Visit note: gift and collectors' shop, mechanical music department

The customer sells clockwork singing bird boxes: a decorated table box whose lid opens on a tiny bird that moves and sings, then vanishes as the lid shuts. Their supplier has retired. They want 120 a year.

What they need:
- Closed, the box fits their presentation case, which takes 115 x 80 x 55 mm with everything that sticks out. Mass up to 550 g, so it can be held in one hand.
- One thumb movement starts it. The whole performance lasts 12 to 20 s and ends by itself, with the bird gone and the lid closed.
- At least eight songs from one winding. No battery, no mains. Their shops and repairers keep keys with a 3 mm square socket, and these must fit.
- It must sound like a live bird: separate notes and real glides, over at least half an octave, all between 2.5 and 7 kHz.
- The bird is 20 to 30 mm long. It looks round through at least 140°, and beak, wings and tail move with the song.
- Customers will lift the lid by hand while the box is stopped, and push the starting control the wrong way. Neither may break anything.
- Shop demonstration means ten songs a day, indoors, 10 to 35 °C, with five years between services. A repairer must get the works out without marking the case.
- The outside must look like richly chased silver, with one bold figure in the middle of the front, and the inside like gold. They don't insist on solid precious metal.

They aim at a works cost of about 1,500 euros. Above that the retail price meets restored antiques, and they lose the sale. How we make it, and with whom, is open.

**Design reasoning**

**One turn, one song**

The brief asks for a program of 12 to 20 s that ends where it began. If one turn of a drum is one song, the program can be a stack of cams on that drum, and the stop is one notch. So I put five cams (pitch, notes, stop, lift, turn) directly on the spring barrel, with no gearing between motor and program.

The barrel stands upright. On its side, its 38.8 mm gear would add up badly: 3.2 mm under the lower plate, two 1.5 mm plates, and 23 mm above for bird and lid make 68 mm, against 55 allowed. Upright, barrel and cams fit the 17.8 mm between the plates. A fusee would even out the spring, but only 23 mm is left beside the barrel gear, and the train needs it. I accept a falling torque and let the governor absorb it.

The mainspring is 7 x 0.3 x 1400 mm in a 34 mm drum on an 8 mm core. Its 420 mm² of edge area makes about 27 coils wound and 15 run down, so 12 turns. I count on 0.18 N m full. The strip loses π x 206,000 x 7 x 0.3³/(6 x 1,400) = 14.6 N mm a turn, which leaves about 0.06 N m after eight songs.

The train steps up 96:8, 48:8 and 48:8, 432 in all. Module 0.4 gives the eight-leaf pinions a root of 2.56 mm, above their 2 mm pivots; module 0.3 would give 1.92 and leave no shoulder. The barrel tooth carries 180/19.2 = 9.4 N, about 50 MPa at its root. In five years the governor makes 18,250 x 432, nearly 8 million turns, so the pinions are hobbed in C45, hardened and ground, and run in reamed brass.

The governor sees at most 180/432 = 0.42 N mm. An air vane of 13 x 7 mm at 1,700 rpm has a tip speed of 1.2 m/s; even full dynamic pressure over its whole face gives about 0.0005 N mm. So two brass shoes swing out inside a fixed 11.8 mm drum. A wire bow holds them in up to an estimated 1,560 rpm, and they take up the full spring's surplus at 1,890. Divided by 432, that makes one turn of the barrel last 16.6 to 13.7 s.

A leather pad on the stop lever brakes the governor disc: 1.2 N x 7.3 mm x 0.3 = 2.6 N mm, six times what the train brings. The slide lifts it off. The slide's finger only pushes the lever's pin and isn't tied to it, so a slide forced back strains nothing.

**A voice that glides**

A row of fixed pipes can't glide, and an octave of 5 mm tubes would fill the whole depth. I use one whistle of 4 mm bore with a piston. The pitch cam moves the stopped column from about 6.5 to 22.4 mm. With some 7.5 mm added for the mouth, 343,000/(4 x 14) is 6.1 kHz and 343,000/(4 x 29.9) is 2.9 kHz.

Notes are cut by a pallet valve under a toothed cam, where a wider tooth holds a longer note. An eccentric sets the pallet's play by 0.4 mm either way.

The air comes from a divider swinging between two wedge chambers at 4.8 cycles a second. It sweeps about 1.7 cm³ a side, so 16 cm³/s; the 0.3 mm windway takes about 11. A wire spring presses the reservoir board with its tip, 26.6 mm from the hinge. Over 880 mm², 0.54 N there makes about 650 Pa; the 0.9 N noted in the model would make 1,090, so the wire must be set softer. Block and boards are maple, and skins and valves are leather. A thread opens a spill flap when the reservoir is full. Ducts are drilled in block and wind chest, so there are no hoses to leak, and no wiring.

**Hiding a bird that stands 17 mm tall**

The bird is 26.5 mm long and its crown stands 17 mm above the grille. If it sank straight down, its post would end at z 15, inside the barrel. So it folds through 90° on a carriage and lies under the grille.

Turning must survive the folding. A round rack lies exactly on the folding axis, inside the hollow trunnions, and meshes with 12 leaves on the bird post. It folds with the carriage, and its spool simply rolls over in the lever's tip, so folding doesn't turn the bird. The cam program turns the bird through 160°, has it facing home at 294° of the song, and starts folding at 302°.

One spring raises the carriage, and the lift cam winds it back: about 7.5 N mean over 1.8 mm is 13.5 N mm of work, spread over 44° of barrel, so 18 N mm out of about 60 after eight songs. The lid has its own lever. The lift lever pushes it open, and a separate spring draws it shut with about 3 N mm, so a hand that lifts the closed lid only stretches that spring. The lid's tab presses the grille flap down before the bird passes; afterwards the flap rises and fills the gap.

Beak, wings and tail share one push rod in the hollow post. The note lever slides a 34° cone under it, so the beak opens when a note sounds. Three separate 0.8 mm rods would need a bore of at least 1.7 mm, and the post is only 1.9 mm thick at its clip groove.

**Silver look, sheet-metal money**

Walls and top alone are some 7,300 mm³, or 76 g in sterling, before bands and rim. Solid metal isn't asked for, and under this cost aim the money is better spent on the movement, so the case is nickel silver with 10 µm of silver. Grille and flap are gilt. A lid gilt on both faces would lay a gold oval of 46 x 35 mm in the silver top, so the lid is silvered all over, its top is stopped off with lacquer, and only the rest is gilt. The 2 mm band under the rim is soldered to the walls and silvered along with them. Walls, top and lid are pressed from 0.5 mm sheet, which carries the ornament and keeps the mass down. The front figure is too bold for that sheet; it is milled and soldered on. Bands are bent from bar, brazed and milled, with tongues that the walls lap by 1.8 mm.

Plates, arms and the grille are laser cut, and the plates' bearing holes are reamed. Pillars, arbors and collets are turned. Cams are milled in 1 mm brass, since their edge is the program. Each lever arm sits on a collet's square, and the collet's screw bears on a flat of the arbor, so the repairer needn't time the levers by eye. I buy the mainspring, plain screws, dowels, clips and feathers. The bird is painted brass under its feathers.

**Putting it together**

Pillars go into the lower plate, then barrel, levers, bridge and train. The bellows slide in with the whistle, and the top plate closes the frame. Governor, crank, upper levers, carriage and grille follow from above. Lid and top come down on the open movement, where the lid pin can be seen entering its fork. The bird goes in last. The whole movement drops into the finished case, the rim pushes onto the upper band, and four M2 screws hold it from below. Service is the reverse.

**Against the brief**

- Size: met, 102 x 71 x 47 mm closed, over slide and lid relief.
- Mass: met by estimate, 425 to 480 g; six windows in the lower plate help.
- Performance of 12 to 20 s: met by calculation, 13.7 to 16.6 s while the torque holds 1,560 rpm, of which the notes fill three quarters; shoe friction is to be tested.
- Eight songs: not shown. Twelve turns are available, but the load of bellows, cams and train must be worked out against the 0.06 N m left after eight, and a stronger spring fitted if that falls short; the torque in the last ones is to be tested.
- No battery or mains: met, one mainspring. The key: a 3 mm square in a 6.5 mm keyhole fits by nominal size; the shops' keys must be measured for play and outside diameter.
- Start, self-stop and closing: met by the cam program. The thumb has to hold the slide over for about half a second, until the stop cam carries the lever.
- Pitch: an octave, 2.9 to 6.1 kHz by calculation; to be tested by ear.
- Bird: met, 26.5 mm long and 160° of turn, still over 150° after play in spool and teeth.
- Beak, wings and tail: they move, but this is my weakest point. The rod rises 0.85 mm and play may eat a quarter of a millimetre. I estimate 13 to 19° at the wings, 20 to 30° at the beak and only 9 to 13° at the tail. If that doesn't show, the tail lever needs a shorter inner arm.
- Lid lifted and slide forced back: met by the one-way contacts. With the lid lifted by hand, the flap rises against the folded bird, but its spring gives only about 0.4 N x 4 mm at the hinge, so less than 0.1 N at the bird.
- Five years' duty at 10 to 35 °C: to be tested. Pad and leather wear first; the brake follows up 0.7 mm of wear.
- Works out without marks: four screws and a push-fit rim, with nothing to unsolder; that the rim comes off cleanly is to be tested.
- Silver and gold look: met. Walls, bands, rim, top and the lid's upper face are silver; grille, flap and the lid's underside are gold. The cherub, 31 mm high, stands in the middle of the front. The lid needs a second, masked plating for this. The model gives each piece one finish, so it shows the whole lid in gold.
- Cost: not costed; quotes for 120 a year must be set against the 1,500 euros before release. Plated nickel silver, pressed walls, laser-cut arms and the single barrel serve it.

Two more points stay open. There is no stop-work, so the spring's hooks take the full wind and the hand's pull on the key; they must be worked out for both, or stop-work added. And 0.25 mm leather is stiff for such small bellows; pressure sags between strokes, and the first note after a rest may be soft. If so, the skins must be thinner.

design.py (build123d, millimetres) builds the pieces and their assembly, and ends with product, the parts list, where each made piece names the folder of its shop programs. Part 1 of 4:

FILE: design.py
import math
from bisect import bisect
from functools import cache
from heapq import heappop, heappush

from build123d import *
from build123d.topology import SkipClean
from build123d.topology.one_d import BRepBuilderAPI_MakeEdge, TopoDS_Wire
from build123d.topology.two_d import BRep_Builder, BRepBuilderAPI_MakeFace, TopoDS_Shell


def polar(radius, angle, centre=(0, 0)):
    return (centre[0] + radius * math.cos(math.radians(angle)), centre[1] + radius * math.sin(math.radians(angle)))


def bearing(a, b):
    return math.degrees(math.atan2(b[1] - a[1], b[0] - a[0]))


def less(a, b):
    return (a[0] - b[0], a[1] - b[1])


def swung(point, centre, angle):
    return polar(math.dist(point, centre), bearing(centre, point) + angle, centre)


TOP_L, TOP_W, TOP_R = 102, 65, 4
BODY_L, BODY_W, BODY_R = 99, 62, 2.7
BASE_H, WALL_TOP, RIM_Z, RIM_TOP = 3.3, 33.3, 35.3, 38.5
SHEET, SET_BACK, TONGUE, LAP = 0.5, 0.2, 0.9, 1.8  # the walls lap a tongue on each band
BOTTOM_Z, BOTTOM_T, KEYHOLE = 1.2, 0.6, 6.5
RIM_EDGES, RIM_IN = (0.4, 0.3), 1
LEDGE_Z, PUSH_FIT, LEAD_IN = 37.2, 0.04, 0.3  # the rim is pushed onto the upper band
OVAL, OVAL_BACK, DECK, COVE = (22.2, 17.2), 15.5, 42.1, 13
TOP_PITCH, TOP_LANDS, LAND_FACET = 0.25, (1.5, 0.7), 1  # the top's grid; the plain lands inside its edge and round its oval, and the facets along them
TAB_GAP = (4, 17.6)  # the notch for the lid's tab: width, and how far back it goes
LID_OVAL, LID_BACK, LID_Z, LID_DOME, LID_ARCS = (23.2, 18.4), 16.3, 42.4, 2, 12
PITCH, FOOT = 0.2, 0.15  # the relief's grid, and the flare at the foot of each stroke
FINE, COARSE = (0.09, 0.17), (0.14, 0.25)  # the relief is hammered in facets this close to its face and its back
GRILLE_Z, GRILLE_T, GRILLE_PLAY = 40.5, 0.8, 0.3
FLAP = [(-13.6, 1.2), (-10.2, 0.2), (-9.2, -3.2), (-5.6, -7.9), (4, -7.9), (11, -7.8), (17.8, -8.4), (18, -4.6), (14.8, -1), (5, 1), (-1.4, 2.4), (-4.4, 6.4), (-8.4, 6.9), (-13.6, 3.8)]
FLAP_PLAY, POST_GAP = 0.55, 5

# ---- Start slide
SLIDE, SLIDE_TRAVEL, SLIDE_TILT = (29.6, 29), 5, -4
RUNNER, RUNNER_H, STAND_OFF, SLIDE_SPARE = (-5.3, 3.6), 2.3, 1.2, 1.8  # the slot is longer than the travel, so that the brake can follow up its wear
SLIDE_SCREWS, SLIDE_TAP, SLIDE_PUSH, RUNNER_DEEP = (-1.7, 1.7), 4.4, (5.3, -26.1), STAND_OFF + SHEET + 0.1

# ---- Key: clock key size 3, for a 3 mm winding square
SQUARE = 3
KEY_AT, KEY_HEADING = (-14, -84), 120
KEY_PIPE = (0, (5.5, 17.8), (6.4, 20), (5.8, 28))  # its blank; the form has a round mouth, a bead, a groove and a domed end
KEY_FORM = [(0, 0), (2.75, 0, 0.6), (2.75, 18.2, 0.6), (3.4, 19, 0.6), (2.9, 19.6, 0.6), (2.9, 20.6, 0.5), (2.55, 21.2, 0.6), (2.9, 21.8, 0.5), (2.9, 28, 1.8), (0, 28)]
KEY_WING_T, KEY_SLIT, KEY_SOCKET = 1.2, 22, (SQUARE + 0.1, 4.5, 7)  # the socket: across, how deep it is square, and how deep it is drilled
KEY_WING = [(0, 22), (3, 22), (6, 21), (10, 22.3), (13, 24.6), (16.5, 24.8), (18, 26.2), (16, 29), (11, 31.6), (5, 32.4), (0, 31.6)]

# ---- Frame
PLATE_T, LOWER_Z, UPPER_Z, BRIDGE_Z, END_PLAY = 1.5, 3.2, 22.5, 14.5, 0.05
FLOOR, DECK_PLATE, BRIDGE_TOP = LOWER_Z + PLATE_T, UPPER_Z + PLATE_T, BRIDGE_Z + PLATE_T
PLATE_X, PLATE_Y, UPPER_LEFT = 47.7, 29, -20.6
PILLARS = [(44.5, -25.5), (44.5, 25.5), (-12, -25.5), (-17, 10.3)]
WINDOWS = [(-43, -23, -24, 18), (-13, -20, -2, 10), (2, 7, 15, 25), (25, 6, 40, 25), (2, -25, 17, -11), (30, -23, 40, -5)]  # the lower plate is crossed out: left, front, right, back
BRIDGE_PILLARS = [(44, -13), (44, 17)]
GRILLE_PILLARS = [(13, 11), (-13, 11)]
SLIDE_NOTCH = [(23, -PLATE_Y), (23, -27.4), (31.5, -27.4), (31.5, -24.4), (38.5, -24.4), (38.5, -PLATE_Y)]
BRIDGE = [(47.3, -16.3, 3), (47.3, 20.3, 3), (40.5, 20.3, 3), (34, 8, 6), (22.4, 5, 2), (23.6, 0.4, 2), (34, -4, 6), (40.5, -16.3, 3)]
PIVOT, RUN, PRESS, SOLDER = 2, 0.04, 0.03, 0.05  # a pivot hole; what comes off a running shaft; what a pressed one has more; a soldered seat's gap
M16, M2, FREE_M16, FREE_M2 = 1.6, 2, 1.8, 2.2
THREAD_PITCH = {M16: 0.35, M2: 0.4}
ARM_T, FORK_T, PIN, DOWEL_HOLE, DOWEL_SLIP = 0.8, 1.5, 1.5, 1.98, 2.03

# ---- Motor and train
BARREL = (5, -2)
MODULE, SHIFT, BACKLASH = 0.4, 0.45, 0.06  # one module throughout, so that the pinions stand above their 2 mm pivots
BARREL_TEETH, WHEEL_TEETH, LEAVES = 96, 48, 8
CAM_Z, CAM_T, CAM_MAX, HUB, SPACER_D, SPACER_T = 5, 1, 18, 9, 19.5, 0.3  # with the spacers, a follower has 0.55 to each next cam
DRUM_D, DRUM_IN, DRUM_Z, GEAR_Z, DRUM_TOP, COVER_T = 36, 34, CAM_Z + 5 * (CAM_T + SPACER_T), 19.4, 20.9, 0.7
CAM_SCREWS, CAM_INDEX, CAM_SINK = [polar(7.5, 90), polar(7.5, 270)], polar(7.5, 0), 2.8
JOURNAL, MAIN_PIVOT, CORE = 5.5, 4.5, 8
DRUM_FLOOR = DRUM_Z + 1.5
MAINSPRING, SPRING_Z, COILS = (7, 0.3, 1400), DRUM_FLOOR + 0.1, 21
HOOK_Z, INNER_HOOK, OUTER_HOOK = SPRING_Z + MAINSPRING[0] / 2, -45, 14
HOOK_NECK, HOOK_HEAD, HOOK_RIVET, SPRING_EYE = (2.4, 0.55), (3.4, 0.35), 2.7, 3.5  # an eye passes over the head, and the pull draws it 0.5 in under it
RATCHET_D, RATCHET_TEETH, RATCHET_DEEP, RATCHET_T, RATCHET_Z = 10, 13, 1.4, 1, DECK_PLATE + END_PLAY
CLICK, CLICK_TAIL, CLICK_NOSE, CLICK_D = (13, 3), (13, -1), polar(4.5, 93, BARREL), 1.1
SECOND = polar(MODULE * (BARREL_TEETH + LEAVES) / 2, 14, BARREL)
THIRD = polar(MODULE * (WHEEL_TEETH + LEAVES) / 2, -15, SECOND)
GOVERNOR = polar(MODULE * (WHEEL_TEETH + LEAVES) / 2, 72, THIRD)
WHEEL_T, WHEEL_SEAT, SECOND_WHEEL_Z, THIRD_WHEEL_Z = 1.2, 2.5, 21.2, 17.3
GOVERNOR_D, GOVERNOR_IN, GOVERNOR_Z, GOVERNOR_T, BRAKE_D = 13.2, 11.8, 30.8, 2.5, 14.6
SHOE_R, SHOE_T, SHOE_RADII, SHOE_SPAN, SHOE_BOSS, SHOE_GAP = 3.8, 4, (1.3, 5.55), (24, -148), -30, 0.08
BOW_D, BOW_R, BOW_LEAD, BOW_BEND, BOW_Z, BOW_LEG, BOW_AT = 0.2, 4.2, 1, 0.5, 25.3, 3.2, -120  # the wire that holds the shoes in
CRANK_Z, CRANK_H, THROW, CRANK_ANGLE, LINK_T = 24.2, 3, 2.5, 108, 1
CRANK_PIN, LINK_Z, LINK_BENDS = polar(THROW, CRANK_ANGLE, THIRD), CRANK_Z + CRANK_H, [(31, -16), (24, -21.3)]

# ---- Bellows and whistle
SKIN, VALVE_T = 0.25, 0.15
LEATHER, BELLOWS_Z, BELLOWS_H, BELLOWS_FRONT, BELLOWS_RIGHT = 0.5, 5.7, 17.6, -24, -21
DIVIDER_X, DIVIDER_T, DIVIDER_HINGE = -31, 3, 11.5
BOARD_X, BOARD_T, BOARD_HINGE = -45.9, 2, 26
RIGHT_CHEEK = ((-23, BELLOWS_FRONT), (-27, DIVIDER_HINGE))
LEFT_CHEEK = ((-36, BELLOWS_FRONT), (DIVIDER_X - LEATHER, DIVIDER_HINGE))
RESERVOIR_CHEEK = ((-38.4, BELLOWS_FRONT), (-41.9, 23.5))
PUMP_PLEAT, RESERVOIR_PLEAT = 3.2, 1.5
SKIN_SEAM, SHIM_Y, POCKET_Y, STRIP_LAP, VALVE = -37.2, 21, 20, 3, (6, 4.5)
PORT, INLET, OUTLETS, SPILL, INLET_DUCT = 2.5, (4, 9.5), [(-6, 19), (18, 19)], (0, 10), (-37, 3.2)  # (y, z) of each port; the duct's x and bore
BELLOWS_SCREWS, LINK_STUD = [(-24.8, 25), (-32.3, 25)], (DIVIDER_X + DIVIDER_T / 2, -21.5)
WIRE_PILLAR, WIRE_Z = (-46.4, 27.6), 17
WHISTLE_Y, WHISTLE_Z, PALLET_Z = 24.2, 13, 18
CHEST, CHEST_DUCT, CHEST_SOCKET, PALLET_ROOM, WIND_DUCT = (7, 9, 17.6), 2.2, 2.5, (5, 5), 3
CHEST_SCREW, PALLET_PIN, PALLET_PLAY = (BELLOWS_RIGHT + 2.5, WHISTLE_Y), (-2, 10), 0.15
ECCENTRIC_D, ECCENTRIC_T, ECCENTRIC_OFF = 3.6, 1.2, 0.4  # turned under its screw, which is reached through the sound hole, it sets the pallet's play by 0.4 either way
PALLET_TIP = (BELLOWS_RIGHT + sum(PALLET_PIN) + PALLET_PLAY + ECCENTRIC_D / 2, WHISTLE_Y - ECCENTRIC_OFF)
WHISTLE_D, WHISTLE_BORE, WHISTLE_L, PLUG_L, WINDWAY, MOUTH = 5, 4, 34.5, 5.5, 0.3, 1
WHISTLE_X, PISTON_L, COLUMN = BELLOWS_RIGHT + CHEST[0] - CHEST_SOCKET, 4, 16.1

# ---- Bird
POST_Y, HEADING, POST_D, POST_TOP = -11.5, -30, 3, 47
BIRD_BODY = [  # sections from rump to crown: a point on the back, one on the belly, and half the width
    ((-9, 47.9), (-9, 46.5), 0.9), ((-6.5, 49.4), (-6.3, 45.7), 1.9), ((-3.5, 51.1), (-2.6, 44.9), 2.6), ((-0.5, 52.2), (1.8, 44.6), 3),
    ((1.6, 52.9), (6, 46.5), 3), ((2.8, 54), (8, 50.4), 2.6), ((3.8, 55.4), (8.3, 53.4), 2.1), ((4.7, 56.8), (8.9, 55.4), 2), ((5.6, 57.7), (8.8, 56.9), 1.5), ((6.6, 58.2), (7.9, 57.9), 0.6)]
BEAK_PIN, TAIL_PIN, WING_PIN, CROSS_PIN = (7.6, 54.7), (-6.2, 47.7), (1.5, 51), (1.5, 47.9)
BEAK_TIP, TAIL_TIP, BIRD_PIN, BIRD_BORE, WING_BORE, BIRD_SLOT, BIRD_SEAT = (6, 54.35), (-2.4, 47.9), 0.6, 0.7, 1.1, 0.9, 2.5
WING_AXIS, WING_T, WING_SPINDLE = 49.1, 0.4, [(5, 3.45), (-3, 3.25), (-15, 0.8)]
WING = [(4.4, 49.6, 0.8), (3, 51.2, 2), (0, 52.05, 4), (-4, 51.5, 8), (-14, 49.2, 0.15), (-10.4, 48.6, 0), (-10.8, 48.3, 0), (-7, 47.9, 0), (-7.4, 47.5, 0), (-3.4, 47.2, 0), (-3.7, 46.9, 0), (2.6, 47.3, 2)]
TAIL_ROOT, TAIL_SLOPE, TAIL_L, TAIL_ARCH = (-9.3, 47.7), 14, 6, 2.6

# ---- Carriage, lid hinge and flap
RACK_MODULE, BIRD_LEAVES, BIRD_SHIFT, RACK_LINE = 0.3, 12, 0.3, 0.7
LIFT = (POST_Y - RACK_LINE - RACK_MODULE * (BIRD_LEAVES / 2 + BIRD_SHIFT), 38)  # y, z of the axis on which the bird folds
CARRIAGE_X, CARRIAGE_Z, BIRD_JOURNAL, TRUNNION, BEARING_POST = (-5.2, 5), 33.5, 2.5, 3.5, 5
CHEEK_X, CHEEK_R, PINION_Z = 2.7, 2.3, LIFT[1] - 1.2
BEARING_X, OUTER_POST = CARRIAGE_X[0] - END_PLAY - BEARING_POST / 2, (10, 14)  # the fork works between the two bearings
BEARING_FOOT, BEARING_TOP, CONE_ROOM = DECK_PLATE + 3, GRILLE_Z - 0.15, (2.6, -13.9)
BEARING_SCREWS, BEARING_DOWEL = [(x, LIFT[0]) for x in (BEARING_X, sum(OUTER_POST) / 2)], (6.5, LIFT[0])
RACK_X, RACK_GAPS, SPOOL_X, ROD_D, ROD_Z, ROD_LIFT, ROD_BORE = (-12.5, 9), range(-3, 9), -13.7, 0.8, 28.5, 0.85, 0.95
LID_HINGE, FLAP_HINGE, FLAP_DROP, TAB_T, HINGE_CRANK = (21, 38.6), (27, 31.5), 22, 3, 3.5
LIFT_CRANK, LID_CRANK = polar(HINGE_CRANK, -45, LIFT), polar(HINGE_CRANK, -135, LID_HINGE)
LID_LAND_Y, LID_PLATE, FLAP_TAIL = 14.5, (12, 2.4, 0.8, 13.7), (25, 27.6)  # the plate that backs the lid: length, width, thickness, and where its middle lies
NECK_R, NECK_W, HEEL_ANGLE, SPOKE_ANGLE, OVERSWING, STOP_R = 6.2, 1.6, 200, 188, 2, 3.6
LID_STOP = polar(STOP_R, SPOKE_ANGLE - OVERSWING - math.degrees(math.asin(PIN / 2 / STOP_R)), LID_HINGE)
HINGE_X, FLAP_POST, POST_BACK = -TAB_T / 2 - END_PLAY, (4, 10, 34.6), 29  # the face that tab and flap arm lie on; the post's width, length and top
FLAP_SCREWS, FLAP_DOWEL = [(HINGE_X - FLAP_POST[0] / 2, y) for y in (20.8, 27.2)], (HINGE_X - FLAP_POST[0] / 2, 24)
LEG_X, LEG_T, LEG_Z, CHEEKS, BRIDGE_Y, BRACKET_SCREWS = HINGE_X - FLAP_POST[0], 2, (30.4, 36), (HINGE_X - 3, 2.85), 26.3, [(20.8, 32.2), (24, 32.2)]
BRACKET = [(16, 37.8, 0.5), (21, 36.55, 2), (24.3, 37.3, 1.6), (BRIDGE_Y, FLAP_POST[2]), (28.8, FLAP_POST[2]), (28.8, 37.6, 0.5), (25.6, 38.25), (21.1, 40.25, 2), (16, 40.5, 0.5)]

# ---- Cams and levers. One turn of the barrel is one song of 15 s; angles count from the stop.
SONG_NOW = 190
ARBOR_R, NOSE_L, NOSE_R, NOSE_T = 22.5, 15.5, 0.6, 0.5
LEVERS = {"pitch": (-17, -1), "valve": (130, 1), "stop": (46, 1), "lift": (-32, 1), "turn": (168, -1)}  # where its arbor stands, and which way its cam turns it
ARBOR = {name: polar(ARBOR_R, angle, BARREL) for name, (angle, _) in LEVERS.items()} | {"lid": (19, 20)}
HAND = {name: hand for name, (_, hand) in LEVERS.items()} | {"lid": 1}
CAM_LEVEL = {name: CAM_Z + k * (CAM_T + SPACER_T) for k, name in enumerate(LEVERS)}
ARM_Z = {"pitch": 10.7, "pallet": PALLET_Z + ECCENTRIC_T / 2, "valve": 24.2, "stop": 29.2, "lift": 31.6, "lid": 32.3, "turn": LIFT[1] - ARM_T / 2}
COLLET_D, COLLET_H, LEVER_D, ARM_HUB, ARM_W, FORK_W, EYE = 5.6, 2.6, 2.5, 5.6, 2.4, 2.8, 3.6
SPIGOT_D, SPIGOT_SQUARE, SPIGOT_PLAY, FLAT = 4.2, 3.2, 0.02, (1.7, 0.3)  # a square clocks each arm on its collet, and a flat (width, depth) each collet on its arbor
FORK_X, FORK_PLAY, COUPLING, DOG_LEG = {"lift": 7.3, "lid": 4.2}, {"lift": 0.08, "lid": 0.15}, (24.1, 5.7), [(16.5, -18.4), (8.2, -18.4)]
CONE, CONE_R, CONE_SLOPE = (-2, POST_Y), 2, 34
CONE_SPIGOT, CONE_SOLE = 1.8, DECK_PLATE + 0.02  # the spigot passes through the beak arm and slides on the top plate, which so carries the rod spring's push
SLIDE_PIN, TURN_TIP = (SLIDE[0] + SLIDE_PUSH[0], SLIDE_PUSH[1]), (SPOOL_X, LIFT[0] + 1.95)
PISTON_PIN, PITCH_SLOT, PISTON_RATE = (ARBOR["pitch"][0] + 5, WHISTLE_Y), 96, 0.57  # the slot leans so that the piston moves evenly, this far a degree
HOOK_R, SPRING_D, SPRING_L, SPRING_PIN = 6, 3, 12, 1.4  # a spring's length is taken inside its hooks, which bear on the far sides of their pins
LIFT_SPRING_D, LIFT_SPRING_L, LIFT_SPRING_LEAN = 3.8, 15, 9  # it pulls hardest, so its hooks need thicker wire; it leans, so that its post stands on the plate
LID_SPRING_L, LID_SPRING_WAY, LID_SPRING_Z = 16, -18, ARM_Z["lid"] + FORK_T + SPRING_D / 2 + 0.2
LID_HOOK = polar(LID_SPRING_L - PIN, LID_SPRING_WAY, COUPLING)


def opening(radius):
    """The angle at a lever's arbor between the barrel and the nose, with the nose on this cam radius."""
    return math.degrees(math.acos((ARBOR_R ** 2 + NOSE_L ** 2 - (radius + NOSE_R) ** 2) / (2 * ARBOR_R * NOSE_L)))


def dropped(angle):
    """The cam radius that lets a lever fall this far from the rim."""
    return math.sqrt(ARBOR_R ** 2 + NOSE_L ** 2 - 2 * ARBOR_R * NOSE_L * math.cos(math.radians(opening(CAM_MAX) - angle))) - NOSE_R


def swing(pivot, point, axis, travel):
    """How far a lever turns while this point of it travels along x (0) or y (1)."""
    radius = math.dist(pivot, point)
    return abs(math.degrees(math.asin((point[axis] - pivot[axis] + travel) / radius) - math.asin((point[axis] - pivot[axis]) / radius)))


def facing(heading):
    """The turn cam's radius for a heading of the bird; it folds facing left, at -180."""
    rack = lambda h: math.radians(h - HEADING) * RACK_MODULE * BIRD_LEAVES / 2
    home, now = (swing(ARBOR["turn"], TURN_TIP, 0, rack(h)) for h in (-180, heading))
    return dropped(home - now if heading < HEADING else home + now)


LIFT_FORK = [(FORK_X["lift"], LIFT_CRANK[0] - PIN), (FORK_X["lift"] + 0.5, LIFT_CRANK[0] + PIN + FORK_PLAY["lift"])]
LID_FORK = [(FORK_X["lid"], LID_CRANK[0] + PIN), (FORK_X["lid"] + 0.5, LID_CRANK[0] - PIN - FORK_PLAY["lid"])]
LIFT_SWING = swing(ARBOR["lift"], LIFT_FORK[0], 1, -HINGE_CRANK * math.sqrt(2))
LID_SWING = swing(ARBOR["lid"], LID_FORK[0], 1, HINGE_CRANK * math.sqrt(2))
STOP_SWING = swing(ARBOR["stop"], SLIDE_PIN, 0, -SLIDE_TRAVEL)
PAD_D, PAD_H, FOLLOW_UP = 5, 2, 2.5  # the notch lets the stop lever fall this much past the disc: the spring alone presses the pad, through 0.7 of wear
STOP_ELBOW = (31.5, -12.5)  # the stop arm bends round the lift arbor, and stays clear of it as the pad wears
BRAKE_PAD = swung(polar((BRAKE_D + PAD_D) / 2, 97, GOVERNOR), ARBOR["stop"], STOP_SWING)
NOTES = [(26, 1), (35, 1), (44, 1), (53, 14), (76, 1), (85, 1), (94, 1), (103, 1), (112, 18), (140, 5), (153, 5), (166, 1), (175, 1),
         (195, 16), (220, 1), (229, 1), (238, 1), (247, 1), (256, 6), (270, 20)]  # where each tooth starts to rise, and how long it holds
NOTE_LIFT, NOTE_RISE, NOTE_FALL = 0.8, 4, 2
CAMS = {  # (angle of the song, radius)
    "pitch": [(20, 17), (40, 17), (54, 13), (72, 16), (84, 12.5), (90, 12.5), (112, 16), (116, 16), (134, 10.6), (140, 10.6), (180, 18), (186, 15), (196, 15), (206, 12), (210, 12),
              (232, 15.5), (240, 13), (262, 16.5), (270, 16.5), (290, 10.6), (298, 10.6), (345, 17)],
    "valve": [row for start, hold in NOTES for row in ((start, CAM_MAX - NOTE_LIFT), (start + NOTE_RISE, CAM_MAX), (start + NOTE_RISE + hold, CAM_MAX), (start + NOTE_RISE + hold + NOTE_FALL, CAM_MAX - NOTE_LIFT))],
    "stop": [(-8, CAM_MAX), (-4.2, dropped(STOP_SWING + FOLLOW_UP)), (0, dropped(STOP_SWING + FOLLOW_UP)), (13, CAM_MAX)],
    "lift": [(5, CAM_MAX), (21, dropped(LIFT_SWING)), (302, dropped(LIFT_SWING)), (346, CAM_MAX)],
    "turn": [(angle, facing(heading)) for angle, heading in ((26, -180), (58, -20), (66, -20), (92, -120), (98, -120), (120, -30), (126, -30), (154, -140), (160, -140), (184, HEADING), (196, HEADING),
                                                             (226, -150), (232, -150), (252, -70), (258, -70), (294, -180))]}
CAM_NOW = {name: [radius for angle, radius in rows if angle < SONG_NOW][-1] for name, rows in CAMS.items()}
NOSE_Z = {name: z + (CAM_T - NOSE_T) / 2 for name, z in CAM_LEVEL.items()}
NOSE_WAY = {name: stands + 180 + hand * opening(CAM_NOW[name]) for name, (stands, hand) in LEVERS.items()}
NOSE_TO_SCREW = 135
SCREW_WAY = {name: NOSE_WAY[name] + HAND[name] * NOSE_TO_SCREW for name in LEVERS} | {"beak": 180, "brake": 180, "turn hook": 205, "lid": 30}
# Collets: lever, the height of the face that the arm lies on, up or down from there, and the bearing of the screw
LOW_HOOKS = [("pitch", NOSE_Z["pitch"] + NOSE_T, 1, SCREW_WAY["pitch"]), ("lift", NOSE_Z["lift"], -1, SCREW_WAY["lift"])]
LOW_SET = [(name, z, up, SCREW_WAY[name]) for name, z, up in (("valve", NOSE_Z["valve"] + NOSE_T, 1), ("stop", NOSE_Z["stop"], -1), ("turn", NOSE_Z["turn"], -1), ("pitch", ARM_Z["pitch"] + ARM_T, 1), ("valve", ARM_Z["pallet"], -1))]
HIGH_HOOKS = [("valve", ARM_Z["valve"] + ARM_T, 1, SCREW_WAY["beak"]), ("stop", ARM_Z["stop"], -1, SCREW_WAY["brake"]), ("turn", ARM_Z["valve"] + ARM_T, 1, SCREW_WAY["turn hook"])]
HIGH_SET = [(name, z, up, SCREW_WAY[name]) for name, z, up in (("lift", ARM_Z["lift"] + FORK_T, 1), ("lid", ARM_Z["lid"] + FORK_T, 1), ("turn", ARM_Z["turn"], -1))]
PULLS = {name: ((*polar(HOOK_R, angle, ARBOR[name]), z + up * COLLET_H / 2), angle - 90 * HAND[name] - LIFT_SPRING_LEAN * (name == "lift"), M16)
         for name, z, up, angle in LOW_HOOKS + HIGH_HOOKS}  # each spring's hook, way and pin
PULLS |= {"click": ((*CLICK_TAIL, 26.7), -35, PIN), "flap": ((3.2, *FLAP_TAIL), -90, PIN)}
FITTED_L = dict.fromkeys(PULLS, SPRING_L) | {"lift": LIFT_SPRING_L}
ANCHOR = {name: polar(FITTED_L[name] - (pin + SPRING_PIN) / 2, way, hook) for name, (hook, way, pin) in PULLS.items()}
LOW_SPRINGS = ("pitch", "lift")

# ---- Turned pieces: where it starts, then each diameter and where that ends
SHAFT, PINION_D = PIVOT - RUN, MODULE * (LEAVES + 2 * SHIFT + 1.7)
PILLAR = (BOTTOM_Z + BOTTOM_T, (3 + PRESS, FLOOR), (4.5, UPPER_Z), (3 - RUN, DECK_PLATE - 0.1))
BRIDGE_PILLAR = (LOWER_Z, (PIVOT + PRESS, FLOOR), (4.5, BRIDGE_Z), (3 - RUN, BRIDGE_TOP - 0.1))
GRILLE_PILLAR = (UPPER_Z, (PIVOT + PRESS, DECK_PLATE), (3.2, GRILLE_Z))
SPRING_POST = (-PLATE_T, (PIVOT + PRESS, 0), (3, 0.6), (SPRING_PIN, 5.5), (2.2, 6))
WIRE_POST = (FLOOR, (2.6, WIRE_Z + 1.5))
BARREL_SHELL = (CAM_Z, (HUB - RUN, DRUM_Z), (DRUM_D, GEAR_Z), (MODULE * (BARREL_TEETH + 2 - 2 * SHIFT), DRUM_TOP))
BARREL_BORE = (CAM_Z, (JOURNAL, DRUM_FLOOR), (DRUM_IN, DRUM_TOP - COVER_T), (DRUM_IN + 1, DRUM_TOP))
COVER = (DRUM_TOP - COVER_T, (DRUM_IN + 1 + 2 * PRESS, DRUM_TOP), (HUB, DRUM_TOP + 1))
BARREL_ARBOR = (0.3, (4.1, LOWER_Z - 0.1), (MAIN_PIVOT - RUN, FLOOR + END_PLAY), (JOURNAL - RUN, DRUM_FLOOR + END_PLAY), (CORE, DRUM_TOP - COVER_T - END_PLAY),
                (JOURNAL - RUN, UPPER_Z - END_PLAY), (MAIN_PIVOT - RUN, DECK_PLATE + END_PLAY), (4.1, RATCHET_Z + RATCHET_T))
SECOND_ARBOR = (BRIDGE_Z, (SHAFT, BRIDGE_TOP + END_PLAY), (2.3, 19), (PINION_D, SECOND_WHEEL_Z), (WHEEL_SEAT + PRESS, UPPER_Z - END_PLAY), (SHAFT, DECK_PLATE))
THIRD_ARBOR = (BRIDGE_Z, (SHAFT, BRIDGE_TOP + END_PLAY), (2.3, THIRD_WHEEL_Z - 0.1), (WHEEL_SEAT + PRESS, THIRD_WHEEL_Z + WHEEL_T), (PINION_D, UPPER_Z - END_PLAY), (SHAFT, LINK_Z - 0.2))
GOVERNOR_ARBOR = (BRIDGE_Z, (SHAFT, BRIDGE_TOP + END_PLAY), (2.4, 16.9), (PINION_D, 19), (2.4, UPPER_Z - END_PLAY), (SHAFT, GOVERNOR_Z + GOVERNOR_T + COLLET_H))
GOVERNOR_DRUM = (UPPER_Z, (4 + PRESS, DECK_PLATE), (GOVERNOR_D, GOVERNOR_Z - 0.3))
GOVERNOR_BORE = (UPPER_Z, (PIVOT, DECK_PLATE + 0.8), (GOVERNOR_IN, GOVERNOR_Z - 0.3))
GOVERNOR_DISC = (GOVERNOR_Z, (BRAKE_D, GOVERNOR_Z + GOVERNOR_T), (4.4, GOVERNOR_Z + GOVERNOR_T + COLLET_H))
CRANK = (CRANK_Z, (8, LINK_Z))
STUD = (BELLOWS_Z + BELLOWS_H - 5, (PIN, BELLOWS_Z + BELLOWS_H + SKIN), (3.2, LINK_Z), (SHAFT, LINK_Z + LINK_T + 0.1), (1.5, LINK_Z + LINK_T + 0.6), (SHAFT, LINK_Z + LINK_T + 1.3))
COLLET = {kind: (-spigot, (SPIGOT_D, 0), (COLLET_D, COLLET_H)) for kind, spigot in (("lower", NOSE_T), ("upper", ARM_T))}
NOSE_SEAT = {name: z - COLLET_H if up < 0 else z - NOSE_T for name, z, up, _ in LOW_HOOKS + LOW_SET[:3]}  # a shoulder gives each follower its height
LEVER_ARBOR = {name: (LOWER_Z, (SHAFT, FLOOR + END_PLAY), *([(3.4, NOSE_SEAT[name])] if name in LEVERS else []), (LEVER_D - RUN, UPPER_Z - END_PLAY), (SHAFT, top))
               for name, top in (("pitch", DECK_PLATE), ("valve", 27.8), ("stop", 30), ("lift", 35.7), ("turn", 38.4), ("lid", 36.4))}
FLATS = {name: [(z + up * COLLET_H / 2, angle, (LEVER_D - RUN if z < UPPER_Z else SHAFT) / 2 - FLAT[1]) for lever, z, up, angle in LOW_HOOKS + LOW_SET + HIGH_HOOKS + HIGH_SET if lever == name] for name in ARBOR}
FORK_PIN = (0, (PIVOT + PRESS, FORK_T), (2.6, FORK_T + 0.25), (PIN, FORK_T + 2.95))
ARM_PIN = (0, (PIVOT + PRESS, FORK_T), (2.6, FORK_T + 0.15), (PIN, 5), (2.2, 5.4))
RELIEF, SCREW_SLOT = (1.15, 0.9), (0.4, 0.45)
SHOULDER_SCREW = {name: (-2.5, (M16, -RELIEF[1]), (RELIEF[0], 0), (SHAFT, grip + 0.1), (3.6, grip + 1)) for name, grip in (("short", LINK_T), ("long", TAB_T), ("shoe", SHOE_T))}
CLICK_BORE, HOOK_PIN = 3, (0, (PIN, 4.5), (2.2, 5))
CLICK_STUD = (UPPER_Z, (PIVOT + PRESS, DECK_PLATE), (CLICK_BORE - RUN, RATCHET_Z + RATCHET_T + END_PLAY), (CLICK_BORE + 1, RATCHET_Z + RATCHET_T + 0.8))
ROD_GUIDE = (WHISTLE_L - 1.5, (WHISTLE_BORE + PRESS, WHISTLE_L), (WHISTLE_D, WHISTLE_L + 0.8))
PALLET = (-2.3, (3, -1.3), (4, -LEATHER))
BARREL_HOOK = (DRUM_IN / 2 - HOOK_NECK[1] - HOOK_HEAD[1], (HOOK_HEAD[0], DRUM_IN / 2 - HOOK_NECK[1]), (HOOK_NECK[0], DRUM_IN / 2 - RUN), (PIVOT, DRUM_D / 2 - END_PLAY))
ARBOR_HOOK = (-1, (PIVOT + 0.02, CORE / 2), (HOOK_NECK[0], CORE / 2 + HOOK_NECK[1]), (HOOK_HEAD[0], CORE / 2 + HOOK_NECK[1] + HOOK_HEAD[1]))
ECCENTRIC, ECCENTRIC_HOLE = (0, (ECCENTRIC_D, ECCENTRIC_T)), (M16, ECCENTRIC_T + 1.3, (0, -ECCENTRIC_OFF, 0), (0, 0, 1))
PLUG, PISTON = (0, (WHISTLE_BORE - RUN, PLUG_L)), (0, (WHISTLE_BORE - 0.03, PISTON_L))
TRUNNION_TUBE = (BEARING_X - BEARING_POST / 2 - END_PLAY - 0.6, (4.6, BEARING_X - BEARING_POST / 2 - END_PLAY), (TRUNNION - RUN, CARRIAGE_X[0]), (3 + PRESS, -CHEEK_X))
OUTER_TUBE = (CHEEK_X, (3 + PRESS, CARRIAGE_X[1]), (TRUNNION - RUN, OUTER_POST[1] + 0.2))
SPOOL = (-1.4, (4.2, -0.78), (1.6, 0.78), (4.2, 2.35))
BIRD_POST = (32.3, (BIRD_JOURNAL - RUN, CARRIAGE_Z - 0.53), (1.9, CARRIAGE_Z + 0.02), (BIRD_JOURNAL - RUN, PINION_Z), (RACK_MODULE * (BIRD_LEAVES + 2 + 2 * BIRD_SHIFT), LIFT[1] + 1),
             (POST_D, 44.5), (BIRD_SEAT - SOLDER, POST_TOP))
ROD_FOOT = [(0, ROD_Z), (0.3, ROD_Z), (0.9, ROD_Z + 0.6), (0.9, ROD_Z + 1.4), (0, ROD_Z + 1.4)]
CONE_RIM = ROD_Z - 0.02 - (CONE_R + CONE[0] + ROD_FOOT[1][0]) * math.tan(math.radians(CONE_SLOPE))
CONE_BASE, CONE_TIP = ARM_Z["valve"] + ARM_T, CONE_RIM + (CONE_R - 0.2) * math.tan(math.radians(CONE_SLOPE))
BEAK_CONE = [(0, CONE_SOLE), (CONE_SPIGOT / 2 - 0.1, CONE_SOLE), (CONE_SPIGOT / 2, CONE_SOLE + 0.1), (CONE_SPIGOT / 2, CONE_BASE), (CONE_R, CONE_BASE), (CONE_R, CONE_RIM), (0.2, CONE_TIP), (0, CONE_TIP)]


# ---- Holes that are finished after cutting: how, the diameter, and where
LEVER_HOLES = list(ARBOR.values())
LOWER_HOLES = [("ream", 3, PILLARS), ("ream", MAIN_PIVOT, [BARREL]), ("ream", PIVOT, LEVER_HOLES + BRIDGE_PILLARS + [ANCHOR[name] for name in LOW_SPRINGS]),
               ("drill", FREE_M2, [CHEST_SCREW]), ("drill", FREE_M16, [WIRE_PILLAR]), ("sink", FREE_M2, BELLOWS_SCREWS)]
UPPER_HOLES = [("ream", 3, PILLARS), ("ream", MAIN_PIVOT, [BARREL]), ("ream", 4, [GOVERNOR]), ("ream", PIVOT, LEVER_HOLES + [SECOND, THIRD, CLICK] + GRILLE_PILLARS + [at for name, at in ANCHOR.items() if name not in LOW_SPRINGS]),
               ("ream", DOWEL_HOLE, [BEARING_DOWEL, FLAP_DOWEL]), ("drill", FREE_M16, BEARING_SCREWS + FLAP_SCREWS)]
BRIDGE_HOLES = [("ream", 3, BRIDGE_PILLARS), ("ream", PIVOT, [SECOND, THIRD, GOVERNOR])]
# ---- Repousse ornament. A stroke is (height, (u, v, half width), ...); one point gives a boss; a negative height is chased in.
SCROLLS = [  # the acanthus that frames each half of a wall; u runs from the corner inward
    (0.8, (15, 20, 0.4), (14.7, 25, 0.5), (13, 29, 0.7), (9.5, 30.8, 0.6), (6.2, 29.3, 0.7), (5.3, 26, 0.9), (6.7, 23.2, 0.7), (9.2, 22.7, 0.6), (10.6, 24.5, 0.6), (9.5, 26, 0.5)),
    (1.2, (8.6, 24.6, 1.6)),
    (0.7, (14.5, 24, 0.4), (13.1, 26.3, 0.9), (12, 28, 0.5)),
    (0.7, (12.5, 29.2, 0.4), (10, 29.3, 0.8), (8.5, 28.2, 0.6)),
    (0.9, (7.5, 30.8, 0.4), (4.6, 29.9, 0.8), (3, 30.5, 1.2), (2.5, 31.6, 0.5)),
    (0.7, (4.7, 28.5, 0.4), (4.1, 25.5, 0.5), (2.8, 23.8, 0.9)),
    (1.2, (16, 13, 1.1), (15.9, 15.5, 1.7), (15.9, 18.5, 1.3), (16, 20, 0.4)),
    (-0.4, (16, 14, 0.3), (15.8, 17, 0.4)),
    (0.8, (14.9, 16, 0.6), (14.2, 19.3, 0.7), (13, 21, 0.8), (12, 20.6, 0.8)),
    (0.6, (14.3, 14.5, 0.4), (13.3, 17.3, 0.5), (12.6, 18.5, 0.5)),
    (0.7, (16.3, 12, 0.6), (17.3, 8.7, 0.5), (20, 5.7, 0.5), (24.5, 4.3, 0.4), (31.5, 4.2, 0.4)),
    (0.7, (21.5, 5, 0.4), (16.5, 8.2, 0.5), (12.8, 10.8, 0.9), (10.9, 11.8, 0.4)),
    (0.9, (20.5, 5, 0.4), (16.5, 6.8, 0.9), (13.9, 7.4, 1.2), (12, 7.3, 0.4)),
    (0.6, (23.5, 4.3, 0.4), (19, 4.8, 0.6), (16.9, 5.2, 0.6)),
    (0.9, (7, 11.3, 0.4), (4.9, 9.5, 0.8), (4.9, 6.4, 0.9), (7.2, 4.7, 0.7), (9.7, 5.1, 0.8), (9.8, 6.8, 1.2)),
    (0.8, (6, 10, 0.4), (6, 7.8, 0.8), (6.7, 6.7, 0.5)),
    (0.6, (4.8, 10.5, 0.4), (3.5, 7.2, 0.4), (2.1, 5.6, 0.7)),
    (0.5, (8.6, 22, 0.4), (8.7, 16.5, 0.4)),
    (0.5, (7.8, 22.3, 0.4), (5.9, 19, 0.4)),
    (0.8, (5.8, 19.6, 0.4), (5, 19, 0.9), (4.9, 18.2, 0.4)),
    (0.8, (7.3, 17.9, 0.4), (6.3, 17.5, 0.8), (5.4, 17.4, 0.4)),
    (0.7, (8.2, 14.5, 0.6), (7.8, 15.6, 0.8), (7.8, 16.7, 0.3)),
    (0.7, (9.4, 14.5, 0.6), (10, 15.6, 0.8), (10.6, 16.6, 0.3)),
    (0.6, (9, 10.8, 0.4), (9.2, 9.6, 0.7), (9.5, 8.8, 0.3)),
    (1.3, (7.8, 13.2, 1.4)), (-0.5, (7.8, 13.2, 0.6)), (1.3, (10.1, 13.5, 1.4)), (-0.5, (10.1, 13.5, 0.6)), (1, (9.1, 11.5, 1)),
    (1.1, (4.1, 16.2, 1.1)), (-0.4, (4.1, 16.2, 0.5)), (1.4, (0.9, 15.2, 2.3)), (-0.4, (2, 15.2, 0.5)), (0.8, (0.9, 18, 1.3)), (0.8, (0.9, 12.3, 1.3)), (0.7, (3.4, 14.2, 0.7), (4.1, 12.9, 0.4)),
    (0.9, (30.5, 4.4, 0.4), (26, 5.3, 0.5), (22.6, 8, 0.7), (22, 11.4, 0.7), (23.8, 12.9, 0.6), (25.7, 11.8, 1.4), (25.8, 9.9, 0.5)),
    (0.8, (26.5, 4.7, 0.4), (23.5, 5.9, 0.8), (21.4, 7.5, 0.5)),
    (0.7, (26.8, 5.3, 0.4), (25.4, 7, 0.8), (24.6, 8.7, 0.4)),
    (0.7, (30.8, 4.9, 0.4), (28.8, 5.8, 0.8), (27.6, 7.1, 0.4)),
]
SPRAY = [  # the leaves and the hanging flower that grow from it
    (0.9, (15.2, 21, 0.4), (15.9, 25.5, 0.7), (17.3, 28.2, 1.1), (18.1, 29.7, 0.4)),
    (0.8, (16.7, 14, 0.5), (18, 16.4, 0.6), (19.8, 16.9, 0.8), (20.8, 16, 0.9)),
    (0.6, (16.5, 17, 0.5), (18.2, 19, 0.6), (19.9, 19.3, 0.6)),
    (0.6, (16.9, 19.5, 0.4), (17.7, 22, 0.5), (17.7, 24, 0.7)),
    (0.6, (17.2, 20, 0.4), (19.5, 23.8, 0.5), (23, 26, 0.6), (25.9, 26.2, 0.5)),
    (0.6, (19, 22.5, 0.4), (22.5, 24.5, 0.5), (25.7, 24.7, 0.6)),
    (1.2, (27.6, 21.7, 1.5), (28.6, 24, 1.6), (30.2, 26.5, 1.1), (31.7, 28, 0.4)),
    (-0.4, (27.8, 22.2, 0.3), (29.2, 24.8, 0.3)),
    (0.9, (27.6, 24, 0.7), (28.1, 28.5, 0.9), (28, 31, 1.1), (27.6, 32.3, 0.4)),
    (0.6, (26.9, 24.5, 0.4), (26.5, 27.3, 0.5), (25.6, 28.4, 0.8)),
    (1, (26.8, 29.5, 0.4), (25, 31.5, 0.5), (22.5, 31.2, 0.9), (21.2, 29.7, 1.6), (21.3, 27.9, 0.4)),
    (0.5, (30.5, 27, 0.4), (33, 29, 0.4), (35.4, 29.8, 0.5)),
    (0.7, (32.5, 29, 0.4), (31.9, 30.7, 0.8), (31.3, 32, 0.3)),
    (0.7, (33.3, 29.5, 0.4), (34.9, 31.1, 0.9), (36.5, 32, 0.3)),
    (0.8, (30.5, 24, 0.6), (33.5, 26.6, 0.9), (37.2, 28, 0.4)),
    (0.8, (29.8, 22.5, 0.5), (33, 25.2, 0.7), (37, 25.7, 0.8), (39.1, 23.7, 0.6), (38.4, 21.9, 0.6), (37.3, 22.2, 0.8)),
    (0.6, (32, 23.7, 0.4), (33.6, 23.2, 0.8), (34.3, 22.4, 0.4)),
    (0.6, (34.5, 24.3, 0.4), (35.8, 23, 0.7), (35.9, 21.7, 0.4)),
    (1.2, (26.4, 19.6, 0.7), (24.8, 18.4, 1.6), (24.2, 16.2, 0.5)),
    (1.2, (27.4, 19.6, 0.7), (28.6, 18, 1.4), (29.8, 16.4, 0.6)),
    (0.9, (25.8, 20.4, 0.7), (24.2, 20.8, 1.1), (22.6, 19.6, 0.5), (21.5, 20.2, 0.8)),
    (0.6, (24.5, 15.6, 0.4), (27.5, 14.5, 0.6), (31, 15.7, 0.6), (32.3, 19, 0.5), (31.3, 22.3, 0.4)),
    (0.7, (31.2, 19.9, 0.8)),
    (0.7, (32.6, 21.5, 0.4), (32.8, 17, 0.5), (33.3, 14.9, 0.8), (34.3, 14.7, 0.8)),
]
TROPHY = [  # ribbon, music book and horns; the flowering branch, lute and tambourine; the seat: u runs from the middle of the front
    (0.8, (-15.5, 20, 0.4), (-13.8, 18.6, 1.2), (-13.9, 17, 0.6)),
    (0.8, (-13, 17.5, 0.5), (-11.2, 17.2, 1), (-10, 15.4, 0.8), (-7.5, 16, 0.8), (-6, 18.6, 0.7), (-5.4, 19.7, 0.8), (-3.6, 19.8, 0.5)),
    (0.7, (-15.3, 8.2, 1.3), (-14.6, 9.1, 1.4), (-12.5, 8.7, 1.4), (-10.6, 9.2, 0.9)),
    (0.7, (-9.2, 8.7, 0.9), (-7.9, 7.2, 1.7), (-7.9, 4.6, 0.6)),
    (0.5, (-15.5, 10.5, 0.5), (-17, 11.9, 0.4), (-17.5, 13.1, 0.5)),
    (0.5, (-16.3, 10, 0.4), (-18.9, 10.7, 0.6)),
    (0.4, (-9.7, 10.4, 0.4), (-11.4, 12.1, 0.4)),
    (1, (-11.8, 6.7, 0.4), (-14, 5.6, 0.7), (-15.7, 4.9, 1.1)), (-0.5, (-16, 4.9, 0.6)),
    (0.9, (-10.2, 5.9, 0.6), (-11.4, 5, 1.1)), (-0.5, (-11.7, 4.9, 0.6)),
    (0.6, (1.5, 4.6, 0.7), (6, 4.6, 0.7)),
    (0.4, (5.4, 11.5, 0.5), (4.8, 8, 0.5), (5.6, 5.5, 0.5)),
    (1.1, (8.3, 8.4, 1.2), (10, 6.7, 2.1), (12.1, 5.1, 1.1)), (-0.3, (8.2, 8.2, 0.3), (9.2, 6.1, 0.3), (11.3, 4.6, 0.3)),
    (0.7, (8.4, 10, 0.6), (14.8, 14.6, 0.7)), (0.7, (13, 15.2, 0.7)), (0.7, (14.4, 15.8, 0.6)), (0.6, (15.8, 13.6, 0.6)), (0.6, (14.6, 12.8, 0.5)),
    (0.9, (11.3, 8.7, 0.4), (15, 10, 0.7), (17.4, 10.8, 1.1)), (-0.4, (17.8, 10.9, 0.6)),
    (0.7, (12.8, 6.7, 0.4), (15.5, 6.2, 0.6), (17.6, 4.9, 0.6), (18.9, 5.7, 0.9)),
    (0.7, (27, 25.2, 0.5), (23, 25.6, 0.6), (19, 24, 0.5), (16.9, 20, 0.5), (17.6, 16, 0.5), (20.5, 13.4, 0.8), (21.7, 11.8, 0.6), (20.7, 10.9, 1)),
    (0.9, (17.2, 22, 0.4), (15, 19, 0.7), (12.8, 18.5, 1), (11.6, 19.4, 1)),
    (0.5, (19.5, 15, 0.4), (22, 14.8, 0.4), (23.4, 16.2, 0.4)),
    (1.3, (22.6, 19.6, 1)),
    (1.1, (22, 20.8, 0.6), (20.7, 21.7, 1.5), (18.6, 22.3, 0.5)),
    (1.1, (23.4, 20.7, 0.6), (24.9, 21.7, 1.7), (27.4, 22.2, 0.5)),
    (1.1, (22, 18.6, 0.6), (21.2, 17.4, 1.4), (19.3, 16.6, 0.5)),
    (1.1, (23.5, 18.8, 0.6), (25, 17.5, 1.4), (26.8, 16.1, 0.6)),
    (0.6, (22.8, 23.4, 0.6)), (0.6, (26.6, 19.3, 0.6)),
    (0.5, (17, 23.3, 0.4), (14.4, 24.9, 0.4), (13.3, 28.6, 0.4)),
    (0.6, (13.2, 28.8, 0.4), (12.2, 30.6, 0.9), (11.3, 31.9, 0.3)),
    (0.6, (13.6, 28.8, 0.4), (14.7, 30.1, 0.8), (15.6, 31.2, 0.3)),
    (0.6, (16.8, 24.5, 0.4), (16, 25.9, 0.8), (15.2, 27.2, 0.3)),
    (0.8, (34, 19, 0.4), (34.6, 22.5, 0.5), (36.3, 25, 1), (38, 26, 0.4)),
    (0.7, (33.8, 20, 0.4), (33.4, 23.8, 0.6), (32.3, 25.9, 0.7)),
    (0.6, (32.2, 18.5, 0.4), (31.2, 21, 0.6), (30, 23, 0.5)),
    (0.8, (31.9, 16, 0.5), (30.9, 18.4, 0.6), (29.3, 19, 0.9)),
    (0.6, (36.2, 20.4, 0.5), (38, 20.7, 0.5), (39.1, 19.9, 0.8)),
    (0.7, (-4.6, 25.4, 0.9), (-6.9, 27.2, 0.8), (-9.2, 29, 0.3)), (0.6, (-4.8, 24.8, 0.7), (-7, 25.7, 0.7), (-8.4, 26.8, 0.3)), (0.5, (-4.6, 24.5, 0.6), (-6, 23.5, 0.6)),

    (0.7, (5.2, 25.8, 0.9), (8, 28.2, 0.9), (10.6, 29.9, 0.3)), (0.6, (5.6, 25.2, 0.7), (8.2, 26.6, 0.7), (9.8, 28, 0.3)), (0.5, (6, 24.8, 0.6), (8, 25, 0.6)),
    (1, (5, 21, 1.1), (7, 20.6, 1.2), (9.6, 22, 0.8), (11, 23.1, 1), (12.4, 23.2, 0.5)),
    (0.6, (6, 23.6, 0.4), (14.8, 21.9, 0.4)),
]
CHERUB = [  # seated: head and curls, body, arms, drapery, legs
    (2.7, (0.3, 29.5, 3.6)), (2.6, (0.2, 27.5, 2.4), (0.2, 26.2, 1.7)), *((2.1, (*polar(2.7, a, (0.3, 29.6)), 1.2)) for a in range(-30, 220, 35)), (2.8, (-0.8, 30.6, 1.3)), (2.8, (1.4, 30.4, 1.3)),
    (1.8, (0.4, 23, 3), (1.2, 19.5, 3.4), (1.2, 16.4, 3.6)),
    (2.6, (-2.4, 22.9, 1.9), (-1.2, 20.8, 1.6), (0.6, 19.3, 1.4)), (2.7, (0.8, 19.3, 1.4), (2.8, 20.9, 1.3), (4.3, 22.8, 1), (4.7, 24.6, 1.3)),
    (1.6, (-5.5, 13.2, 1), (-4.8, 14.3, 1.1), (-2.4, 14.3, 1.1), (-0.6, 13.2, 0.9)), (1.7, (-0.4, 13.4, 0.9), (2, 14.9, 1.1), (4.6, 14.6, 1.2)), (1, (5, 13.4, 1.2), (7.3, 13.4, 1.1), (8.2, 15.2, 1.1), (7.2, 16.6, 1), (6, 16, 0.8)),
    (2.8, (-3, 12.2, 2), (-3.5, 10.8, 2)), (2.1, (-3.5, 10.5, 1.8), (-3.4, 8.2, 1.6), (-3, 5, 1)), (1.5, (-3, 5, 1), (-3.4, 3.7, 1.2)),
    (2.8, (2.5, 12.8, 2), (1.6, 11.2, 1.9)), (2, (1.5, 11, 1.7), (1.2, 8.2, 1.5), (0.6, 5.2, 1)), (1.4, (0.6, 5.2, 1), (0.5, 3.9, 1.2)),
]
CHERUB_CHASING = [  # flute and nose; eyes, mouth, navel, knee, fingers, folds and toes
    (2.5, (-4.2, 25.6, 0.6), (5.4, 23.9, 0.6)), (3, (0.2, 27.9, 0.5), (0.2, 27, 0.7)),
    (-0.25, (-1, 27.6, 0.5)), (-0.25, (1.4, 27.7, 0.5)), (-0.15, (-0.2, 26.1, 0.3), (0.6, 26.1, 0.3)), (-0.25, (0.6, 17, 0.5)), (-0.15, (1.6, 11.2, 0.5)),
    *((-0.15, (u, 24.6, 0.25), (u + 0.2, 25.5, 0.25)) for u in (4.1, 5)), (-0.15, (-3.3, 21.8, 0.25), (-1.6, 22.4, 0.25)),
    (-0.2, (-5.4, 13.6, 0.3), (-3.4, 14.3, 0.3), (-1.2, 13.5, 0.3)), (-0.2, (1.2, 14.6, 0.3), (3.4, 14.9, 0.3), (5.6, 13.6, 0.3)), (-0.2, (6.4, 13.4, 0.3), (7.9, 14.6, 0.3), (7.3, 16.2, 0.3)),
    *((-0.15, (u, v, 0.2), (u, v + 0.8, 0.2)) for u, v in ((-3.9, 2.7), (-3.1, 2.6), (0.1, 2.9), (0.9, 2.9))),
]
CHERUB_EDGE = [(-2.3, 33.2, 3), (-3.8, 30.6, 3), (-3.2, 27.6, 2), (-2.2, 26, 0.5), (-4.7, 26.4, 0.5), (-5, 25.1, 0.5), (-3.9, 24.8, 0.5), (-4.7, 22.4, 2), (-2.3, 18.8, 2), (-2.5, 15.6, 0.6), (-5.6, 15.5, 1.5), (-6.8, 13.2, 1),
               (-5.5, 12, 0.6), (-5.5, 9.4, 4), (-4, 5.2, 1.5), (-5, 2.7, 0.7), (-2.2, 2.3, 0.8), (-1.5, 10.6, 0.6), (-0.3, 10.6, 0.6), (-0.4, 5.4, 2), (-0.9, 2.6, 0.7), (1.9, 2.7, 0.8), (1.6, 5.4, 2), (3.4, 9.8, 4), (4.4, 12.1, 1),
               (8.2, 12.2, 2), (9.6, 15.4, 2), (7.6, 18, 1.5), (4.9, 16.8, 0.6), (4.7, 20.4, 2), (6.3, 24.4, 2), (5, 26.4, 1), (3, 25.6, 0.6), (4.4, 29.8, 3), (3, 33.2, 3)]
CHERUB_BASE, CHERUB_BALL, CHERUB_PITCH = 0.5, 0.5, 0.15
ROSE = [(1.3, (0, 0, 1.1)), *((1, (*polar(1.3, a), 0.7), (*polar(2.8, a), 1.4), (*polar(4.4, a + 8), 0.5)) for a in range(18, 360, 72))]
GARLAND = [  # on the top, before and behind the oval
    (0.8, (1.2, 23.5, 1.2)), (0.7, (0, 26.6, 1.3)), (0.7, (3.8, 25.6, 1.1)),
    (0.7, (2, 28.3, 0.4), (6, 28.3, 0.6), (9, 26, 0.7), (8, 23.6, 0.6), (6.2, 23.6, 0.8)),
    (0.7, (10, 28.3, 0.4), (14, 26.5, 0.6), (18, 23, 0.9), (21, 20.5, 0.4)),
    (0.6, (11, 24.5, 0.4), (13.5, 22.6, 0.8), (16, 21.2, 0.4)),
    (0.7, (25, 24, 0.4), (27.5, 17, 0.7), (28, 10, 0.9), (27.4, 5, 0.4)),
    (0.7, (24, 23, 0.4), (24.5, 17.5, 0.8), (25, 13.5, 0.4)),
    (0.7, (47, 14, 0.4), (46, 8, 0.8), (46.6, 3.5, 0.6), (45, 1.6, 1)),
    (0.8, (44.5, 16, 0.4), (42.6, 11.5, 0.9), (43, 7.5, 0.4)),
]
MEDALLION = [  # the lid, as it stands open: a child among flowers and scrolls, head down
    (1.9, (-1.8, -9.6, 3.6)), (1.6, (-1.4, -7, 1.7)), (1.2, (-3.2, -4.5, 2), (-3.6, -1, 2.6), (-2.6, 2.5, 2.6)), (1.7, (-0.6, 0.2, 2)),
    (1.7, (-3, 2.2, 1.8), (-0.6, 6, 2), (-2.2, 9.3, 1.6), (-5, 11.3, 1), (-6.3, 12.4, 0.9)), (1.4, (-5.2, 1.5, 1.6), (-5.8, 6.2, 2), (-7.6, 8, 0.8)),
    (1.4, (-3.4, -1.6, 1.3), (-6, -3, 1.2), (-9.5, -2.7, 0.8)), (1.3, (-4.6, -5.8, 1.5), (-7.3, -6, 1.3), (-10, -3.8, 0.8)),
    (0.7, (1, -4.2, 0.9), (4, -3.2, 1.2), (7.5, -2.4, 0.6)), (0.6, (2, 1.5, 0.8), (4.5, 4, 1.8), (4.2, 6.6, 1)), (0.6, (2, 9.4, 0.5), (5, 8.4, 1), (8, 7.4, 0.5)),
    (1.1, (-11.4, 0.6, 1.3)), (1, (-13.3, 2.2, 1.2)), (1, (-9.4, 2.2, 1.3)), (0.9, (-11.4, 4, 1.3)), (0.8, (-14, 0, 0.9), (-15.6, 1.8, 0.5)), (0.8, (-10.4, -1, 0.9)),
    (0.8, (-17, 6.5, 0.4), (-17.4, 2, 0.6), (-15.4, -2, 0.7), (-11.8, -4.2, 0.6), (-11.8, -6.8, 0.6), (-13.6, -6, 1.5)),
    (0.8, (-19.6, -2.5, 0.4), (-18.2, -7, 0.8), (-14.5, -10.3, 0.9), (-10.5, -10, 0.5), (-7.5, -8.2, 0.9)),
    (0.8, (-13.5, -12.5, 0.4), (-9.5, -12.4, 0.9), (-6, -11.6, 0.5)), (0.7, (-10.5, -14.2, 0.4), (-5.5, -13.8, 0.7)),
    (0.9, (-19.2, 4, 0.5), (-16.6, 6.6, 0.8), (-14.4, 9, 0.9)), (0.7, (-15.5, 4.6, 0.8)), (1, (-11.6, 11, 1.1), (-10, 11.8, 1.2)), (0.7, (-8.2, 10.2, 0.7)),
    (0.6, (-8.5, 12.8, 0.4), (-4, 14, 0.5), (0, 13.4, 0.5)), (1.1, (0.8, 12.2, 1), (3.2, 12, 1.6), (6, 12.4, 0.7)), (0.6, (3.3, 15.4, 0.7)),
    (1, (7.6, 13, 0.4), (10.6, 11.2, 0.8), (11.6, 9.8, 1.2)), (1.1, (14.8, 9.5, 0.4), (14.6, 6.6, 0.6), (12.4, 6.2, 1.4)), (0.9, (15.4, 7.5, 0.4), (16.6, 5.6, 0.6), (18.4, 6.2, 0.9)),
    (0.9, (11.2, 3.2, 0.5), (14.5, 3.5, 0.9), (17.6, 3, 0.5)), (0.7, (14, 1.8, 0.6), (13.8, -0.2, 0.5)), (0.7, (16, 1.8, 0.6), (16.2, -0.2, 0.5)),
    (1, (19.2, 0.4, 0.7), (19, -2.6, 1), (19.4, -5.6, 0.6)), (1.1, (18, -3.5, 0.4), (17, -5.8, 0.6), (15.2, -4.8, 1.5)),
    (1.2, (7.4, -6.8, 1), (8, -4.4, 1.3), (10.4, -5, 1.5), (12, -6.2, 0.6)), (0.9, (10, -1.6, 1)), (0.8, (12, -1.6, 0.8)),
    (0.9, (18.2, -7.6, 0.4), (15.6, -9.8, 0.6), (12.4, -10.6, 1.1), (10, -10, 0.5)), (0.8, (5.4, -9.8, 0.8), (6.4, -12.4, 0.9), (9.4, -12.8, 0.7)), (0.5, (13.4, -13, 0.6)),
]
KNOB = [  # the flying bird of the slide, from its middle
    (4, (0, -0.4, 3.4)), (5.2, (0, 1.9, 1.9)), (5.6, (0, 1.2, 0.7)),
    *((1.4, (s * 0.5, -3, 0.7), (s * 1.1, -5.5, 0.7)) for s in (-2, -1, 0, 1, 2)),
    *(stroke for s in (-1, 1) for stroke in ((1.7, (s * 3, 0.5, 1), (s * 4.5, 1.9, 1), (s * 7, 2.2, 0.9)), (1.4, (s * 3.6, -0.8, 0.9), (s * 6.3, 0.3, 1)),
                                             (1.1, (s * 6.5, 2.1, 0.9), (s * 10, 2.3, 0.9), (s * 12.4, 2.9, 0.5)), (0.8, (s * 6, 0.2, 0.8), (s * 9, 0.7, 0.8), (s * 11.4, 1.6, 0.5)))),
]
KNOB_EDGE = [(0, 3.9, 1.8), (2.4, 2.9, 0.6), (3, 2.2, 0.5), (4.4, 3.1, 1), (10, 3.2, 3), (13.4, 3.7, 0.3), (12.2, 1, 2), (8.5, -0.5, 3), (3.4, -2, 0.6), (2, -3.6, 0.6), (3.2, -6, 0.7), (0, -6.5, 4)]
